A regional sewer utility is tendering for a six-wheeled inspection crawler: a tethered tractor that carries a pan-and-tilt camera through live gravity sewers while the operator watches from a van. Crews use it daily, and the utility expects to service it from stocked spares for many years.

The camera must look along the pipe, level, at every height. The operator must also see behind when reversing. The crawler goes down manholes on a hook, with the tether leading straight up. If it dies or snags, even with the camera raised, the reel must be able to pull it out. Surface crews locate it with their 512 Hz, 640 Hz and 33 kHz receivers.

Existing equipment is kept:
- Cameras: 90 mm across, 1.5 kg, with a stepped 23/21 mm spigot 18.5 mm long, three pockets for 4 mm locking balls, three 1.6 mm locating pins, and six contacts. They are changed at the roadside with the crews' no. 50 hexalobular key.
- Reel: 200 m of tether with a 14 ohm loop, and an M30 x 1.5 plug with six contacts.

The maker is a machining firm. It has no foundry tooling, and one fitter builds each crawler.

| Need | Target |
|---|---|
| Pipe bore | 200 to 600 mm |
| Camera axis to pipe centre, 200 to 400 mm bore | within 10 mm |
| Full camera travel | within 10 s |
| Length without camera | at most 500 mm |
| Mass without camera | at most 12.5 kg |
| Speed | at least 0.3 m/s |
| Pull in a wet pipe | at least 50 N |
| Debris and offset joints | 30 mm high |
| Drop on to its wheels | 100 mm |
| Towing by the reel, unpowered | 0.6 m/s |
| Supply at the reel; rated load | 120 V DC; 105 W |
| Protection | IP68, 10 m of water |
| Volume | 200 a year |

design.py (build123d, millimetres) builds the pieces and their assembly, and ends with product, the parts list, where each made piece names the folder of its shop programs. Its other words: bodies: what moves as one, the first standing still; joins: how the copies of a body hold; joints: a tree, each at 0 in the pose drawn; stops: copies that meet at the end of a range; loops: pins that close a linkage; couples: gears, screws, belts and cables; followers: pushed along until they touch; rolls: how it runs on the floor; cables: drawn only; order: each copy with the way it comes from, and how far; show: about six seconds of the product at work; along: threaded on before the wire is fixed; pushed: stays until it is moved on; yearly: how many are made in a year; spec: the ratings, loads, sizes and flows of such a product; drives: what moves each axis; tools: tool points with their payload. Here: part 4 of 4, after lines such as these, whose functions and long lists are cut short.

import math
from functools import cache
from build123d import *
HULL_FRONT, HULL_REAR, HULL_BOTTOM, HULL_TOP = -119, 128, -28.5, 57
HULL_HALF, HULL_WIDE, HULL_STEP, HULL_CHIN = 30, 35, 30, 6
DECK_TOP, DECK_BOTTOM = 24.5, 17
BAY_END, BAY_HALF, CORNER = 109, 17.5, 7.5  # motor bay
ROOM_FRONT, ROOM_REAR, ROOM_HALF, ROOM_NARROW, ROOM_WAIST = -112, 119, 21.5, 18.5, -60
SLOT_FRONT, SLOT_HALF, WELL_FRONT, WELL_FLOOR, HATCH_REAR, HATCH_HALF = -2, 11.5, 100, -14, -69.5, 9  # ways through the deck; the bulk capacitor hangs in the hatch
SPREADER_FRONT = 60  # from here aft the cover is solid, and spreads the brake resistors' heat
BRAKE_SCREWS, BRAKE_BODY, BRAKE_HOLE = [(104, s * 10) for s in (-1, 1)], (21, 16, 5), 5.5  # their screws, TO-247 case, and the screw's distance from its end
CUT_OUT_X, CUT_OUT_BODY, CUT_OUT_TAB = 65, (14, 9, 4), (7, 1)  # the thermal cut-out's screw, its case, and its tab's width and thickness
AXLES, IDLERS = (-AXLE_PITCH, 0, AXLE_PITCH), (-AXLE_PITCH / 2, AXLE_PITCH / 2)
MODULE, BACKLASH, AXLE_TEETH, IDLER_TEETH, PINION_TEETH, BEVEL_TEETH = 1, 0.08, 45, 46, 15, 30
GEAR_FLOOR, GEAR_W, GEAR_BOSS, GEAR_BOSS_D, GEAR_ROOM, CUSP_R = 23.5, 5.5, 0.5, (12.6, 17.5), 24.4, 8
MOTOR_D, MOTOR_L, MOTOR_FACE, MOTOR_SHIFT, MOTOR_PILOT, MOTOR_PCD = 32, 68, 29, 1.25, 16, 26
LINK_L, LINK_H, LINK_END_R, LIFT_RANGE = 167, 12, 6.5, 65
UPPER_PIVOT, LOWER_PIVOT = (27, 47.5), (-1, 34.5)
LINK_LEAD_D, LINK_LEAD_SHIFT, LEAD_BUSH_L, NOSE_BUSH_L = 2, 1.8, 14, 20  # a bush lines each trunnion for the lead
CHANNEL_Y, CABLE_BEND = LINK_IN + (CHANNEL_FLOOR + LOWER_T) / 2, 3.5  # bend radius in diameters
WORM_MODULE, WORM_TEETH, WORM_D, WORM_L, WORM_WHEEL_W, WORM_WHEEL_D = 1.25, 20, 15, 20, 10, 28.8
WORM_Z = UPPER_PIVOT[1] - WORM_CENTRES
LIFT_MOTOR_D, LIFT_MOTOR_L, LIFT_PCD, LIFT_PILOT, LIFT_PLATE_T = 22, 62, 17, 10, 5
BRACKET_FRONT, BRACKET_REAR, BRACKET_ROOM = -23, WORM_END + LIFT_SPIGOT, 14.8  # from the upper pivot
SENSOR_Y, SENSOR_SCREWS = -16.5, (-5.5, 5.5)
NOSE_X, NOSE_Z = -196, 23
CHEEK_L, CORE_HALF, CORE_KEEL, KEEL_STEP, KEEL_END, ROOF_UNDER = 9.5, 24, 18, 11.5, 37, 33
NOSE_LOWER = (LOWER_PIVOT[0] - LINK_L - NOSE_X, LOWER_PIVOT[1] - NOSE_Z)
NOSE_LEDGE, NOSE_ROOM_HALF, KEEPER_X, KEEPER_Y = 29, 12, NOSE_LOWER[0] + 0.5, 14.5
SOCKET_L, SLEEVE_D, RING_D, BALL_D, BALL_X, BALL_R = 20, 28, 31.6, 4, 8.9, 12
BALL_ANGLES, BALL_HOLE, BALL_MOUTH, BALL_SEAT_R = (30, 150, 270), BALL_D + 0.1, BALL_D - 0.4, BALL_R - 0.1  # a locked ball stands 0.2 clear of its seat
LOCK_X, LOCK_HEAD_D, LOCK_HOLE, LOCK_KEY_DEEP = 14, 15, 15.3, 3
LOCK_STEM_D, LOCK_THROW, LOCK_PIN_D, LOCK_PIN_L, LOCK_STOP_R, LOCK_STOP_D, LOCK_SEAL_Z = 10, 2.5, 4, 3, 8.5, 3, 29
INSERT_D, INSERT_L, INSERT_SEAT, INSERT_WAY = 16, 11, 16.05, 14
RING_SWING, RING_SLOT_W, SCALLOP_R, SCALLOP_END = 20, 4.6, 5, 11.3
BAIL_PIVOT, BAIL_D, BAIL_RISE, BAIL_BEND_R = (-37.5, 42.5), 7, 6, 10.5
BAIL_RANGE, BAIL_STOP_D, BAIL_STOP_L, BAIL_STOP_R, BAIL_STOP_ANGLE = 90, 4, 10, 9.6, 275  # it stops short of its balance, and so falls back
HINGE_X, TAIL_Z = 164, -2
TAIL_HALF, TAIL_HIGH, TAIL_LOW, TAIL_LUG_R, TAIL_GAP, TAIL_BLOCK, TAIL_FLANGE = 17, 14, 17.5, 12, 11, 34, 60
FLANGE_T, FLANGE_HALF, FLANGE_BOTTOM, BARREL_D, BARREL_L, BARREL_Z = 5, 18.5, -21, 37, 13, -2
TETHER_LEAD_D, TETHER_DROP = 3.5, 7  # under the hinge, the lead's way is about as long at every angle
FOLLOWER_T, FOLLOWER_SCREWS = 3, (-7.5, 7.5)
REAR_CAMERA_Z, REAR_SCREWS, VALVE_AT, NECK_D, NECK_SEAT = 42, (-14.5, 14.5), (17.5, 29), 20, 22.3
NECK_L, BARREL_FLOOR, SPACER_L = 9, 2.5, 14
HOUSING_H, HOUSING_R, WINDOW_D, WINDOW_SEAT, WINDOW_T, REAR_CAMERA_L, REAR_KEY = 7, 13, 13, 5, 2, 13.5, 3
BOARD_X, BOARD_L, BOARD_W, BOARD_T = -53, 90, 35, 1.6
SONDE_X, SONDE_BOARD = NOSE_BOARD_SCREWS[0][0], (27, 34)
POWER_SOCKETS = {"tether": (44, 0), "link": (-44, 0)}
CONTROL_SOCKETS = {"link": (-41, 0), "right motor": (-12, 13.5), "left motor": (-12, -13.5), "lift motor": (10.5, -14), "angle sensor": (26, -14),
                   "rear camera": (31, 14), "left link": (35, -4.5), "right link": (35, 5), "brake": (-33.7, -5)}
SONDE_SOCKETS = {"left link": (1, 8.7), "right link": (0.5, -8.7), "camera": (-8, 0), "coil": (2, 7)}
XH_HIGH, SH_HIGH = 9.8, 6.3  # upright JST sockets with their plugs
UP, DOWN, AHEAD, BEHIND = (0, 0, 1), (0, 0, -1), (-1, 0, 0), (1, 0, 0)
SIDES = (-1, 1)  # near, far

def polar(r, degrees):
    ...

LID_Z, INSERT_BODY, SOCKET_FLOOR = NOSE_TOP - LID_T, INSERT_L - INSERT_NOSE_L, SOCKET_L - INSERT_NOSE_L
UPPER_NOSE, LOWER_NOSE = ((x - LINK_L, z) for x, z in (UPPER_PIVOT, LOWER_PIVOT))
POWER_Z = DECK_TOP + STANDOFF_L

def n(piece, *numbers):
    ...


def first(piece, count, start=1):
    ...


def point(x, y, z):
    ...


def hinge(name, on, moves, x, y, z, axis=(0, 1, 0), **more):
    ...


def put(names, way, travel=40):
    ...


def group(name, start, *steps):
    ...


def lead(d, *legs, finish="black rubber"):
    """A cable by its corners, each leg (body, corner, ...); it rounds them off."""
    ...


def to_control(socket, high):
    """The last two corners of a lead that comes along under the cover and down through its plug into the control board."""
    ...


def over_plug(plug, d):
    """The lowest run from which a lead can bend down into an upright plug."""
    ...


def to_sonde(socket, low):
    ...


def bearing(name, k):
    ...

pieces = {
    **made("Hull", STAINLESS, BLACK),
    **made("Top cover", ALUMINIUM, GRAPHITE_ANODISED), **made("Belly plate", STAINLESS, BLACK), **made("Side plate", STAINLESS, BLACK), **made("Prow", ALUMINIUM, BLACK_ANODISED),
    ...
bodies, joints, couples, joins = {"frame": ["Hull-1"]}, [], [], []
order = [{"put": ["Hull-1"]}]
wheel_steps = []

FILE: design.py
for k, (s, hand) in enumerate(zip(SIDES, ("left", "right"))):
    out, back, m = (0, s, 0), (0, -s, 0), k + 1
    ends = ("front", "rear")[::-s]
    names = [f"{hand} drive", f"{hand} climber", f"{hand} rear wheel"][::-s]
    gears = [f"Axle gear-{2 * k + 1}", f"Drive gear-{m}", f"Axle gear-{2 * k + 2}"]
    order.append(put(first("Idler pin", 2, 2 * k + 1), out))
    for j, x in enumerate(IDLERS):
        i, name = 2 * k + j + 1, f"{hand} {ends[j]} idler"
        ahead, behind = (j, j + 1)[::-s]
        bodies[name] = [f"Idler-{i}", f"Idler bearing outer-{i}"]
        joints.append(hinge(name, "frame", name, -s * x, s * GEAR_FLOOR, 0))
        couples += [{"follows": name, "drive": names[ahead], "ratio": -AXLE_TEETH / IDLER_TEETH, "between": [f"Idler-{i}", gears[ahead]]},
                    {"follows": names[behind], "drive": name, "ratio": -IDLER_TEETH / AXLE_TEETH, "between": [gears[behind], f"Idler-{i}"]}][::-s]
        joins += [[f"Idler pin-{i}", "Hull-1", "press"], [f"Idler bearing outer-{i}", f"Idler-{i}", "press"]]
        order += [group(name, f"Idler-{i}", put(bearing("Idler bearing", i), out)), put("@" + name, out), put(f"Idler shim-{i}", out)]
    order.append(put(f"Bevel wheel-{m}", DOWN, 60))
    for j, (x, name) in enumerate(zip(AXLES, names)):
        a, w = 3 * k + j + 1, 2 * k + j // 2 + 1
        shaft, hub, rubber = (f"Axle-{w}", f"Wheel hub-{w}", f"Tyre-{w}") if x else (f"Drive axle-{m}", f"Climber hub-{m}", f"Climber tyre-{m}")
        fixing = [f"Wheel washer-{w}", f"Wheel screw-{w}"] if x else [f"Cap ring-{m}", f"Wheel cap-{m}", f"Cap screw-{m}"]
        inner, outer, seal, key = ((bearing("Hull bearing", w), bearing("Plate bearing", w), f"Axle seal-{w}", f"Key-{w}") if x else
                                   (bearing("Middle hull bearing", m), bearing("Middle plate bearing", m), f"Middle axle seal-{m}", f"Key-{4 + m}"))
        bodies[name] = [shaft, hub, rubber, *fixing, key, gears[j], inner[0], outer[0]] + ([] if x else [f"Bevel wheel-{m}", f"Bevel pin-{m}"])
        joints.append(hinge(name, "frame", name, -s * x, s * HULL_HALF, 0))
        joins += [[rubber, hub, "overmould"], [seal, f"Side plate-{m}", "press"], *[[part, shaft, "press"] for part in (inner[0], outer[0], gears[j])]]
        key_x, key_z = polar(1, 180 / AXLE_TEETH if x else 0)
        order += [group(f"axle {a}", shaft, put(key, (-s * key_x, 0, key_z), 10), put(gears[j], back), put(inner, back), put(outer, out)),
                  put(f"@axle {a}", out, 50)]
        # The tyre is moulded on its hub
        wheel_steps += [group(f"wheel {a}", hub, put(rubber, out)), put(f"@wheel {a}", out, 50), *[put(part, out, 50) for part in fixing]]
    joins.append([f"Bevel pin-{m}", f"Drive axle-{m}", "glue"])
    order += [put(f"Bevel pin-{m}", DOWN, 50),
              group(f"{hand} plate", f"Side plate-{m}", put([*first("Axle seal", 2, 2 * k + 1), f"Middle axle seal-{m}"], out), put(f"Side seal-{m}", back)),
              put(f"@{hand} plate", out), put(first("Side screw", 12, 12 * k + 1), out)]
    bodies[f"{hand} motor"] = [f"Drive motor shaft-{m}", f"Bevel pinion-{m}", f"Pinion bearing inner-{m}"]
    joins += [[f"Pinion bearing inner-{m}", f"Bevel pinion-{m}", "press"], [f"Pinion bearing outer-{m}", f"Motor mount-{m}", "press"]]
    joints.append(hinge(f"{hand} motor", "frame", f"{hand} motor", -s * MOTOR_FACE, s * MOTOR_SHIFT, 0, BEHIND))
    couples.append({"follows": f"{hand} motor", "drive": names[1], "ratio": BEVEL_TEETH / PINION_TEETH, "between": [f"Bevel pinion-{m}", f"Bevel wheel-{m}"]})
for m, s in enumerate(SIDES, 1):
    inward = (s, 0, 0)
    order += [group(f"motor {m}", f"Motor mount-{m}", put(bearing("Pinion bearing", m), inward), put(f"Bevel pinion-{m}", inward),
                    put([f"Drive motor-{m}", f"Drive motor shaft-{m}"], (-s, 0, 0)), put(first("Motor screw", 4, 4 * m - 3), inward)),
              {"put": [f"@motor {m}"], "path": [[-s * 4.5, 0, 0], [0, 0, -60]]}, put(first("Mount screw", 2, 2 * m - 1), DOWN, 60)]
order += [
    put("Belly seal-1", DOWN), put("Belly plate-1", DOWN), put(first("Belly screw", 12), DOWN), put("Prow-1", AHEAD), put(first("Prow screw", 4), AHEAD, 50),
    group("worm", "Worm-1", *[put(part, way) for k, way in enumerate((AHEAD, BEHIND), 1) for part in (bearing("Thrust bearing", k), f"Worm shim-{k}", bearing("Worm bearing", k))]),
    group("lift motor", ["Lift motor-1", "Lift motor shaft-1"], put("Lift motor plate-1", AHEAD), put(first("Lift motor screw", 3), AHEAD)),
    group("lift drive", "Lift bracket-1", put("@worm", BEHIND, 50), put("@lift motor", BEHIND, 50), put(first("Lift plate screw", 2), BEHIND, 80), put("Angle sensor-1", UP), put(first("Sensor screw", 2), UP)),
    put("@lift drive", UP, 60), put(first("Bracket screw", 4), UP),
    # The clutch is set to its torque on the bench; its nut goes on to a degreased thread with high-strength threadlocker, which keeps the setting
    group("clutch", "Clutch hub-1", *[put(part, (0, 1, 0)) for part in ("Worm wheel-1", "Clutch plate-1", *first("Clutch spring", 2), "Clutch nut-1")]),
    put("@clutch", UP), put("Angle magnet-1", UP), put("Lift shaft-1", (0, -1, 0), 80), put("Worm wheel pin-1", UP),
    *[put(n(piece, m, m + 2), (0, s, 0)) for m, s in enumerate(SIDES, 1) for piece in ("Pivot seal", "Pivot bush")],
    *[group(f"insert {k}", f"Contact insert-{k}", put(f"Insert seal-{k}", way)) for k, way in enumerate((BEHIND, AHEAD), 1)],
    group("socket", "Camera socket-1", put(first("Pin bush", 3), AHEAD), *[put(f"Lock ball-{j}", (0, *polar(1, angle)), 15) for j, angle in enumerate(BALL_ANGLES, 1)],
          put("Socket seal-1", BEHIND), put("Lock ring-1", BEHIND), put("@insert 1", BEHIND)),
    group("lock", "Lock spindle-1", put("Lock seal-1", DOWN)),
    group("nose", "Nose-1", put("@socket", AHEAD), put(first("Socket screw", 4), AHEAD), put("Lock stop-1", UP), put("@lock", UP),
          *[put(part, (0, s, 0)) for m, s in enumerate(SIDES, 1) for part in (f"Pivot seal-{m + 4}", f"Nose gland-{m}", f"Thrust washer-{m}")]),
]
for m, s in enumerate(SIDES, 1):
    out = (0, s, 0)
    order += [group(f"upper link {m}", f"Upper link-{m}", put(f"Link bush-{m}", (0, -s, 0))), put(f"@upper link {m}", out), put(f"Link washer-{m}", out), put(f"Link screw-{m}", out),
              put(("Near", "Far")[m - 1] + " pivot cap-1", out), put(first("Pivot cap screw", 3, 3 * m - 2), out)]
order.append(put("@nose", UP, 90))
for m, (s, hand) in enumerate(zip(SIDES, ("left", "right")), 1):
    out, name, bushes = (0, s, 0), f"{hand} lower link", [f"Lead bush-{m}", f"Nose lead bush-{m}"]
    bodies[name] = [f"Lower link-{m}", f"Link cover-{m}", f"Link cap-{m}", f"Link plug-{m}", f"Plug seal-{m}", f"Cover plug-{m}", f"Link wiper-{m}", f"Link circlip-{m}", *bushes]
    joints.append(hinge(name, "frame", name, LOWER_PIVOT[0], s * HULL_HALF, LOWER_PIVOT[1], range=[0, LIFT_RANGE]))
    joins += [[f"Link cover-{m}", f"Lower link-{m}", "weld"], [f"Link cap-{m}", f"Link cover-{m}", "weld"], [f"Link cap-{m}", f"Lower link-{m}", "weld"],
              [f"Cover plug-{m}", f"Link cover-{m}", "weld"], [f"Link wiper-{m}", f"Lower link-{m}", "press"],
              [f"Bail stop-{m}", f"Bail lug-{m}", "press"], [f"Cap ring-{m}", f"Wheel cap-{m}", "press"], [f"Link circlip-{m}", f"Lower link-{m}", "snap"],
              [f"Link bush-{m}", f"Upper link-{m}", "press"], [f"Nose gland-{m}", "Nose-1", "press"], [f"Pivot bush-{m}", "Hull-1", "press"], [f"Pivot bush-{m + 2}", "Hull-1", "press"],
              [f"Bail eye-{m}", "Bail rod-1", "weld"], [f"Bail pin-{m}", f"Bail lug-{m}", "press"], [f"Bail clip-{m}", f"Bail pin-{m}", "snap"],
              [f"Worm bearing inner-{m}", "Worm-1", "press"], *[[bush, f"Lower link-{m}", "press"] for bush in bushes]]
    order += [put(f"Link pin-{m}", out),
              group(name, f"Lower link-{m}", put(f"Link cover-{m}", out), put(f"Link cap-{m}", out), put(f"Cover plug-{m}", out), put([*bushes, f"Link wiper-{m}"], (0, -s, 0), 25)),
              put("@" + name, out), put(f"Link circlip-{m}", (0, -s, 0), 8), put(f"Trunnion keeper-{m}", UP), put(f"Plug seal-{m}", out), put(f"Link plug-{m}", out)]
order += [
    put("Sonde board-1", UP), put(first("Sonde board screw", 2), UP), group("lid", "Nose lid-1", put("Sonde coil-1", DOWN), put("Lid seal-1", DOWN)), put("@lid", UP), put(first("Lid screw", 4), UP),
    group("power", "Power board-1", put("Converter-1", DOWN)),
    put(first("Standoff", 4), UP), put("Gap pad-1", UP), put("@power", UP, 50), put(first("Standoff", 4, 5), UP), put("Control board-1", UP), put(first("Board screw", 4), UP),
    group("rear camera", "Rear camera housing-1", put("Rear window-1", AHEAD), put("Rear camera-1", AHEAD), put("Neck seal-2", AHEAD)),
    put("Fill valve-1", BEHIND), put("@rear camera", BEHIND), put(first("Rear camera screw", 2), BEHIND),
    group("barrel", "Connector barrel-1", put("@insert 2", AHEAD), put("Insert spacer-1", AHEAD), put("Connector flange-1", AHEAD), put("Neck seal-1", AHEAD)),
    group("connector", "Connector body-1", put(first("Connector screw", 2), UP), put("@barrel", BEHIND), put("Barrel screw-1", DOWN),
          put("Gland packing-2", AHEAD, 60), put("Gland plate-2", AHEAD, 60), put(first("Gland screw", 2, 3), AHEAD, 60)),
    # The insert's lead is threaded through both stuffing boxes before its contacts go into their plug; the screws lie beside it, where a straight driver reaches them
    put("Gland packing-1", BEHIND), put("Gland plate-1", BEHIND), put(first("Gland screw", 2), BEHIND), put("Tail fork-1", BEHIND), put(first("Fork screw", 4), BEHIND),
    put("@connector", BEHIND), put("Hinge screw-1", (0, -1, 0)), put("Hinge screw-2", (0, 1, 0)),
    group("cover", "Top cover-1", put("Cover seal-1", DOWN), put([*first("Brake resistor", 2), "Cut-out-1"], DOWN), put([*first("Brake screw", 2), "Cut-out screw-1"], DOWN)),
    put("@cover", UP), put(first("Cover screw", 8), UP),
    *[group(f"lug {m}", f"Bail lug-{m}", put(f"Bail pin-{m}", (0, -s, 0), 25), put(f"Bail stop-{m}", (0, s, 0), 25)) for m, s in enumerate(SIDES, 1)],
    group("bail", "Bail rod-1", put(first("Bail eye", 2), AHEAD),
          *[step for m, s in enumerate(SIDES, 1) for step in (put(f"@lug {m}", (0, -s, 0), 20), put(f"Bail spacer-{m}", (0, s, 0)), put(f"Bail clip-{m}", UP))]),
    put("@bail", UP, 100), put(first("Lug screw", 3), (0, -1, 0)), put(first("Lug screw", 3, 4), (0, 1, 0)), *wheel_steps,
]
bodies |= {
    "worm": ["Worm-1", "Lift motor shaft-1", *first("Worm bearing inner", 2), *first("Thrust bearing inner", 2)],
    "upper links": ["Lift shaft-1", "Worm wheel-1", "Worm wheel pin-1", "Clutch hub-1", "Clutch plate-1", "Clutch nut-1", "Angle magnet-1",
                    *[c for piece in ("Clutch spring", "Upper link", "Link washer", "Link screw", "Link bush") for c in first(piece, 2)]],
    "nose": ["Nose-1", "Nose lid-1", "Lid seal-1", "Camera socket-1", "Socket seal-1", "Lock stop-1", "Contact insert-1", "Insert seal-1", "Sonde coil-1", "Sonde board-1", *n("Pivot seal", 5, 6), *first("Lid screw", 4), *first("Socket screw", 4),
             *first("Pin bush", 3), *first("Lock ball", 3), *[c for piece in ("Link pin", "Nose gland", "Thrust washer", "Trunnion keeper", "Sonde board screw") for c in first(piece, 2)]],
    "lock": ["Lock spindle-1", "Lock seal-1"],
    "lock ring": ["Lock ring-1"],
    "bail": ["Bail rod-1", *first("Bail eye", 2)],
    "connector": ["Connector body-1", "Connector flange-1", "Connector barrel-1", "Barrel screw-1", "Contact insert-2", "Insert seal-2", "Insert spacer-1", "Neck seal-1",
                  "Gland packing-2", "Gland plate-2", *first("Gland screw", 2, 3), *first("Connector screw", 2), *first("Hinge screw", 2)],
}
joints += [
    hinge("lift", "frame", "upper links", UPPER_PIVOT[0], 0, UPPER_PIVOT[1], range=[0, LIFT_RANGE]),
    hinge("nose pivot", "upper links", "nose", UPPER_NOSE[0], 0, UPPER_NOSE[1], range=[-LIFT_RANGE, 0]),
    hinge("worm", "frame", "worm", UPPER_PIVOT[0], 0, WORM_Z, BEHIND),
    hinge("lock", "nose", "lock", NOSE_X + LOCK_X, 0, NOSE_Z + LOCK_SEAL_Z, UP, range=[0, 180], holds_by=["Lock seal-1", "Nose-1"]),
    hinge("lock ring", "nose", "lock ring", NOSE_X + LOCK_X, 0, NOSE_Z, AHEAD, range=[0, RING_SWING]),
    hinge("bail", "frame", "bail", BAIL_PIVOT[0], 0, BAIL_PIVOT[1], (0, -1, 0), range=[0, BAIL_RANGE], slack=True),
    hinge("knuckle", "frame", "connector", HINGE_X, 0, TAIL_Z, (0, -1, 0), range=[0, 90], after={"bail": BAIL_RANGE}, holds_by="load"),  # the tether's pull swings it up
]
couples.append({"follows": "worm", "drive": "lift", "ratio": WORM_TEETH, "between": ["Worm-1", "Worm wheel-1"]})
joins += [["Clutch nut-1", "Clutch hub-1", "glue"], ["Worm wheel pin-1", "Lift shaft-1", "glue"], ["Angle magnet-1", "Lift shaft-1", "glue"], ["Lock stop-1", "Nose-1", "press"], ["Gap pad-1", "Hull-1", "glue"], ["Sonde coil-1", "Nose lid-1", "glue"],
          ["Converter-1", "Power board-1", "solder"], ["Rear window-1", "Rear camera housing-1", "glue"], ["Rear camera-1", "Rear camera housing-1", "glue"],
          *[[bush, "Camera socket-1", "press"] for bush in first("Pin bush", 3)]]

# Supply: a fixed 120 V DC from the reel, isolated from earth, through 200 m of tether with a loop of 14 ohm, which passes 257 W at most.
# The rated 105 W leave 106 V and 1 A at the tail's contact insert; all peaks together, 175 W, leave 94 V and 1.9 A.
# The stop button at the reel cuts it, and with it every drive. The controller's firmware is no part of this design: it has
# to stop the motors when the CAN link falls silent. The tether has three pairs: supply, CAN and video.
# Its CAN pair has a TVS array where it enters the control board (J1).
#   120 V   tether lead -> power board J1 -> 2.5 A fuse, which a short's 8.6 A opens, series diode, 130 V surge diode, 100 uF
#   24 V    10 A, converter module for 43 to 154 V under the power board -> blocking diode -> link ribbon -> three DRV8313 bridges of 2.5 A peak
#   12 V    2 A, TPS54360 on the power board, from 24 V -> link ribbon -> cameras and sonde
#   3.3 V   0.3 A, LV2862 on the control board -> controller, CAN, video driver, Hall sensors, angle, tilt and pressure sensors
# Left and right motor (1.4 A, 2.4 A peak): bridges U2 and U3, 8-way ribbons with the Hall signals to J2 and J3.
# Lift motor (0.5 A, 0.8 A peak): bridge U4, 8-way ribbon to J4. The worm holds the lift, so there is no brake.
# Each bridge has a shunt of its own, and its comparator chops the current at that peak.
# Braking and towing: at 28 V a chopper, which lives off the rail itself, switches in two 5 ohm resistors and a thermal cut-out, in series under the cover (J9).
# They take 78 W; the tyres slip at 95 N, which is 67 W at 0.7 m/s. With the cut-out open, the towed motors give 42 V: all on the rail bears 50 V or more.
# Angle sensor: 3-core lead to J5 and an analogue input. Rear camera: 12 V and video by J6 to the video switch.
# Nose: 12 V and the sonde's tone and band through the left lower link (J7), the camera's own CAN and its video through the right
# one (J8), to the sonde board, which drives the coil and passes the rest on to the camera's contact insert. All leads
# The small plugs differ in their ways, so that they can't be swapped: rear camera 3, left link 4, right link 5 (one empty), angle sensor 6 (three empty).
WELL_X, TETHER_Z, RIBBON_T = (WELL_FRONT + ROOM_REAR) / 2 - 1, UPPER_PIVOT[1] - 5.3, 1.2
LOW_RUN, RISE_REAR, RISE_FRONT = HULL_TOP - 11, SPREADER_FRONT + 2, SPREADER_FRONT - 16  # leads pass under the brake resistors, and rise to pass over the lift shaft
LOWER_RUN, UPPER_RUN, SIGNAL_RUN = over_plug(XH_HIGH, RIBBON_T), over_plug(XH_HIGH, RIBBON_T) + 1.4, over_plug(SH_HIGH, LINK_LEAD_D)
LEAD_REAR, LEAD_FRONT = LOWER_PIVOT[0] + LINK_LEAD_SHIFT, LOWER_NOSE[0] - LINK_LEAD_SHIFT
POWER_TOP, MOTOR_END, LIFT_LEAD_X = POWER_Z + BOARD_T + 1.5, MOTOR_FACE + MOTOR_L, UPPER_PIVOT[0] + BRACKET_REAR + LIFT_MOTOR_L - 2
RIBBON_X, FRONT_X, GLAND_Z, BRAKE_Y = BOARD_X - BOARD_L / 2 - 5, 2 - BAY_END, TAIL_Z - TETHER_DROP, CONTROL_SOCKETS["brake"][1]
INSERT_BACK, SOLDER_Z = HINGE_X + TAIL_FLANGE + FLANGE_T + BARREL_FLOOR - INSERT_L, TAIL_Z + BARREL_Z - 2


def tether_lead():
    """High-flex PUR. It has 3 of slack in the 70 between its packings and hangs in a bow; from 0 to 90 degrees it bends no tighter than 7 diameters."""
    outer = lead(TETHER_LEAD_D, ("connector", (INSERT_BACK, 0, SOLDER_Z), (INSERT_BACK - 4, 0, SOLDER_Z), (INSERT_BACK - 13, 0, GLAND_Z), (HINGE_X + TAIL_BLOCK - FOLLOWER_T, 0, GLAND_Z)))
    inner = lead(TETHER_LEAD_D, ("frame", (HULL_REAR + FOLLOWER_T, 0, GLAND_Z), (WELL_X, 0, GLAND_Z), (WELL_X, 14, 13), (WELL_X, 14, TETHER_Z), (70, 18.8, TETHER_Z), (5, 18.8, TETHER_Z - 2.7),
                                 (BOARD_X + POWER_SOCKETS["tether"][0], 5, POWER_TOP)))
    bow = ["frame", point(HULL_REAR + 18, 0, GLAND_Z - 4.5), [-0.92, 0, 0.39]]
    return outer | {"through": [*outer["through"], bow, *inner["through"]]}


def in_nose(*places):
    return [(NOSE_X + x, y, NOSE_Z + z) for x, y, z in places]


def link_lead(hand, s, low):
    """In the nose it makes a loop, long enough to be plugged in with the sonde board held over the rim."""
    across, rear = -s * (NOSE_ROOM_HALF - 2), SONDE_X + SONDE_SOCKETS[f"{hand} link"][0]
    return lead(LINK_LEAD_D, ("frame", *to_control(f"{hand} link", SIGNAL_RUN)[::-1], (LEAD_REAR, s * 9, SIGNAL_RUN), (LEAD_REAR, s * 9, LOWER_PIVOT[1])),
                (f"{hand} lower link", *[(LEAD_REAR + (LEAD_FRONT - LEAD_REAR) * k / 8, s * CHANNEL_Y, LOWER_PIVOT[1]) for k in range(9)]),
                ("nose", *in_nose((NOSE_LOWER[0], across, low), (rear, across, low)), *to_sonde(f"{hand} link", low)))


def brake_leads(s):
    """A resistor's two cores: to the cut-out, and to the control board. They are long enough to be plugged in with the cover lying beside the hull."""
    (x, y), z = BRAKE_SCREWS[s > 0], HULL_TOP - CUT_OUT_BODY[2] / 2
    end, run = x + BRAKE_HOLE - BRAKE_BODY[0], BRAKE_Y - 3 + s * 1.25
    plug = [(px, py + s * 1.25, pz) for px, py, pz in to_control("brake", UPPER_RUN)]
    return [lead(RIBBON_T, ("frame", (end, y - s * 5, z), (CUT_OUT_X + CUT_OUT_TAB[0] / 2 + CUT_OUT_BODY[0], s * 2.5, z)), finish="red plastic"),
            lead(RIBBON_T, ("frame", (end, y + s * 5, z), (RISE_REAR + 12, y + s * 5, z), (RISE_REAR - 6, run, z - 1), (RISE_FRONT, run, UPPER_RUN), (0, run, UPPER_RUN), *plug), finish="red plastic")]


OVER_SONDE, (COIL_X, COIL_Y) = NOSE_LEDGE + BOARD_T + 1.5, SONDE_SOCKETS["coil"]
cables = [
    tether_lead(),
    lead(RIBBON_T, ("frame", (BOARD_X + POWER_SOCKETS["link"][0], 0, POWER_TOP), (RIBBON_X, 0, POWER_TOP), (RIBBON_X, 0, LOWER_RUN), *to_control("link", LOWER_RUN)), finish="grey plastic"),
    lead(RIBBON_T, ("frame", (MOTOR_END, -MOTOR_SHIFT, 4), (WELL_X + 2, -MOTOR_SHIFT, 4), (WELL_X + 2, -14.5, 14), (WELL_X + 2, -14.5, LOW_RUN), (RISE_REAR, -14.5, LOW_RUN), (RISE_FRONT, -14.5, UPPER_RUN),
                    *to_control("left motor", UPPER_RUN)), finish="grey plastic"),
    lead(RIBBON_T, ("frame", (-MOTOR_END, MOTOR_SHIFT, 4), (FRONT_X, MOTOR_SHIFT, 4), (FRONT_X, 3, UPPER_RUN), *to_control("right motor", UPPER_RUN)), finish="grey plastic"),
    lead(RIBBON_T, ("frame", (LIFT_LEAD_X, -5, WORM_Z + 9.5), (LIFT_LEAD_X, -5, LOW_RUN - 2), (RISE_REAR - 1, -14, LOW_RUN - 2), (RISE_FRONT - 1, -14, LOWER_RUN),
                    *to_control("lift motor", LOWER_RUN)), finish="grey plastic"),
    *brake_leads(-1), *brake_leads(1),
    lead(1.5, ("frame", (UPPER_PIVOT[0] - 3, SENSOR_Y, DECK_TOP + 11), (12, SENSOR_Y, DECK_TOP + 11), (12, SENSOR_Y, over_plug(SH_HIGH, 1.5)), *to_control("angle sensor", over_plug(SH_HIGH, 1.5)))),
    lead(LINK_LEAD_D, ("frame", (HULL_REAR + WINDOW_SEAT - WINDOW_T - REAR_CAMERA_L, 0, REAR_CAMERA_Z), (WELL_X, 0, REAR_CAMERA_Z + 2), (RISE_REAR, 14, LOW_RUN), (RISE_FRONT, 14, SIGNAL_RUN),
                       *to_control("rear camera", SIGNAL_RUN))),
    link_lead("left", -1, 11), link_lead("right", 1, 13.5),
    lead(LINK_LEAD_D, ("nose", *in_nose((SOCKET_L + INSERT_BODY, 0, 0), (56, 0, 0), (56, 0, 15.7)), *to_sonde("camera", 15.7))),  # with a loop, as the links' leads
    lead(1, ("nose", *in_nose((SONDE_X + 7, 2, OVER_SONDE + 3.4), (SONDE_X - 2, 4, OVER_SONDE), (29, 10, OVER_SONDE), (29, -COIL_Y, OVER_SONDE), (SONDE_X + COIL_X - 2, -COIL_Y, OVER_SONDE))),
         finish="red plastic"),  # the coil's, with a loop that lets the lid be lifted and unplugged
]

product = {
    "name": "Sewer inspection crawler",
    "yearly": 200,
    "pieces": pieces, "bodies": bodies, "joins": joins, "joints": joints, "couples": couples,
    "loops": [{"between": [f"{hand} lower link", "nose"], "at": point(LOWER_NOSE[0], s * CORE_HALF, LOWER_NOSE[1]), "axis": [0, 1, 0]} for s, hand in zip(SIDES, ("left", "right"))],
    "followers": [{"joint": "lock ring", "between": ["Lock ring-1", "Lock spindle-1"], "pushed": True}],
    "stops": [{"joint": "lift", "at": LIFT_RANGE, "between": ["Upper link-1", "Hull-1"]}, {"joint": "lift", "at": 0, "between": ["Nose-1", "Prow-1"]},
              *[{"joint": "lock", "at": angle, "between": ["Lock spindle-1", "Lock stop-1"]} for angle in (0, 180)],
              {"joint": "bail", "at": 0, "between": ["Bail rod-1", "Connector body-1"]}, {"joint": "bail", "at": BAIL_RANGE, "between": ["Bail eye-1", "Bail stop-1"]},
              *[{"joint": "knuckle", "at": angle, "between": ["Connector body-1", "Tail fork-1"]} for angle in (0, 90)]],
    # Wheels: 1.6 N m x 2 x 0.95 at 55 rpm. Lift: 0.9 N m x 20 x 0.4 at 1.7 rpm; the worm holds the load, and the clutch slips at 12 N m.
    # Each motor turns its middle axle; the drive is listed on the front axle, which is geared to it 1:1
    "drives": [*[{"joint": f"{hand} drive", "by": [f"Drive motor-{m}", f"Drive motor shaft-{m}"], "rated": 3, "peak": 5, "speed": 330} for m, hand in enumerate(("left", "right"), 1)],
               {"joint": "lift", "by": ["Lift motor-1", "Lift motor shaft-1"], "rated": 7, "peak": 11, "speed": 10}],
    "tools": [{"on": "Camera socket-1", "at": point(NOSE_X, 0, NOSE_Z), "payload_kg": 1.5}],
    "rolls": {"along": list(AHEAD), "wheels": [["left drive", "Tyre-1"], ["left rear wheel", "Tyre-2"], ["right rear wheel", "Tyre-3"], ["right drive", "Tyre-4"]]},
    "cables": cables,
    "order": order,
    "show": [{"move": {"roll": 300}, "seconds": 1.5}, {"move": {"lift": LIFT_RANGE}, "seconds": 2},
             {"move": {"roll": 0, "lift": 0}, "seconds": 2}, {"move": {"bail": 80}, "seconds": 0.7}, {"move": {"knuckle": 70}, "seconds": 0.5},
             {"move": {"knuckle": 0}, "seconds": 0.4}, {"move": {"bail": 0, "lock": 180}, "seconds": 0.7}],
    "spec": {"grams": 10530, "size": [430, None, None], "volts": 120, "watts": 105, "ip": 68, "mates": [["Connector barrel-1", "M30x1.5"]]},
}
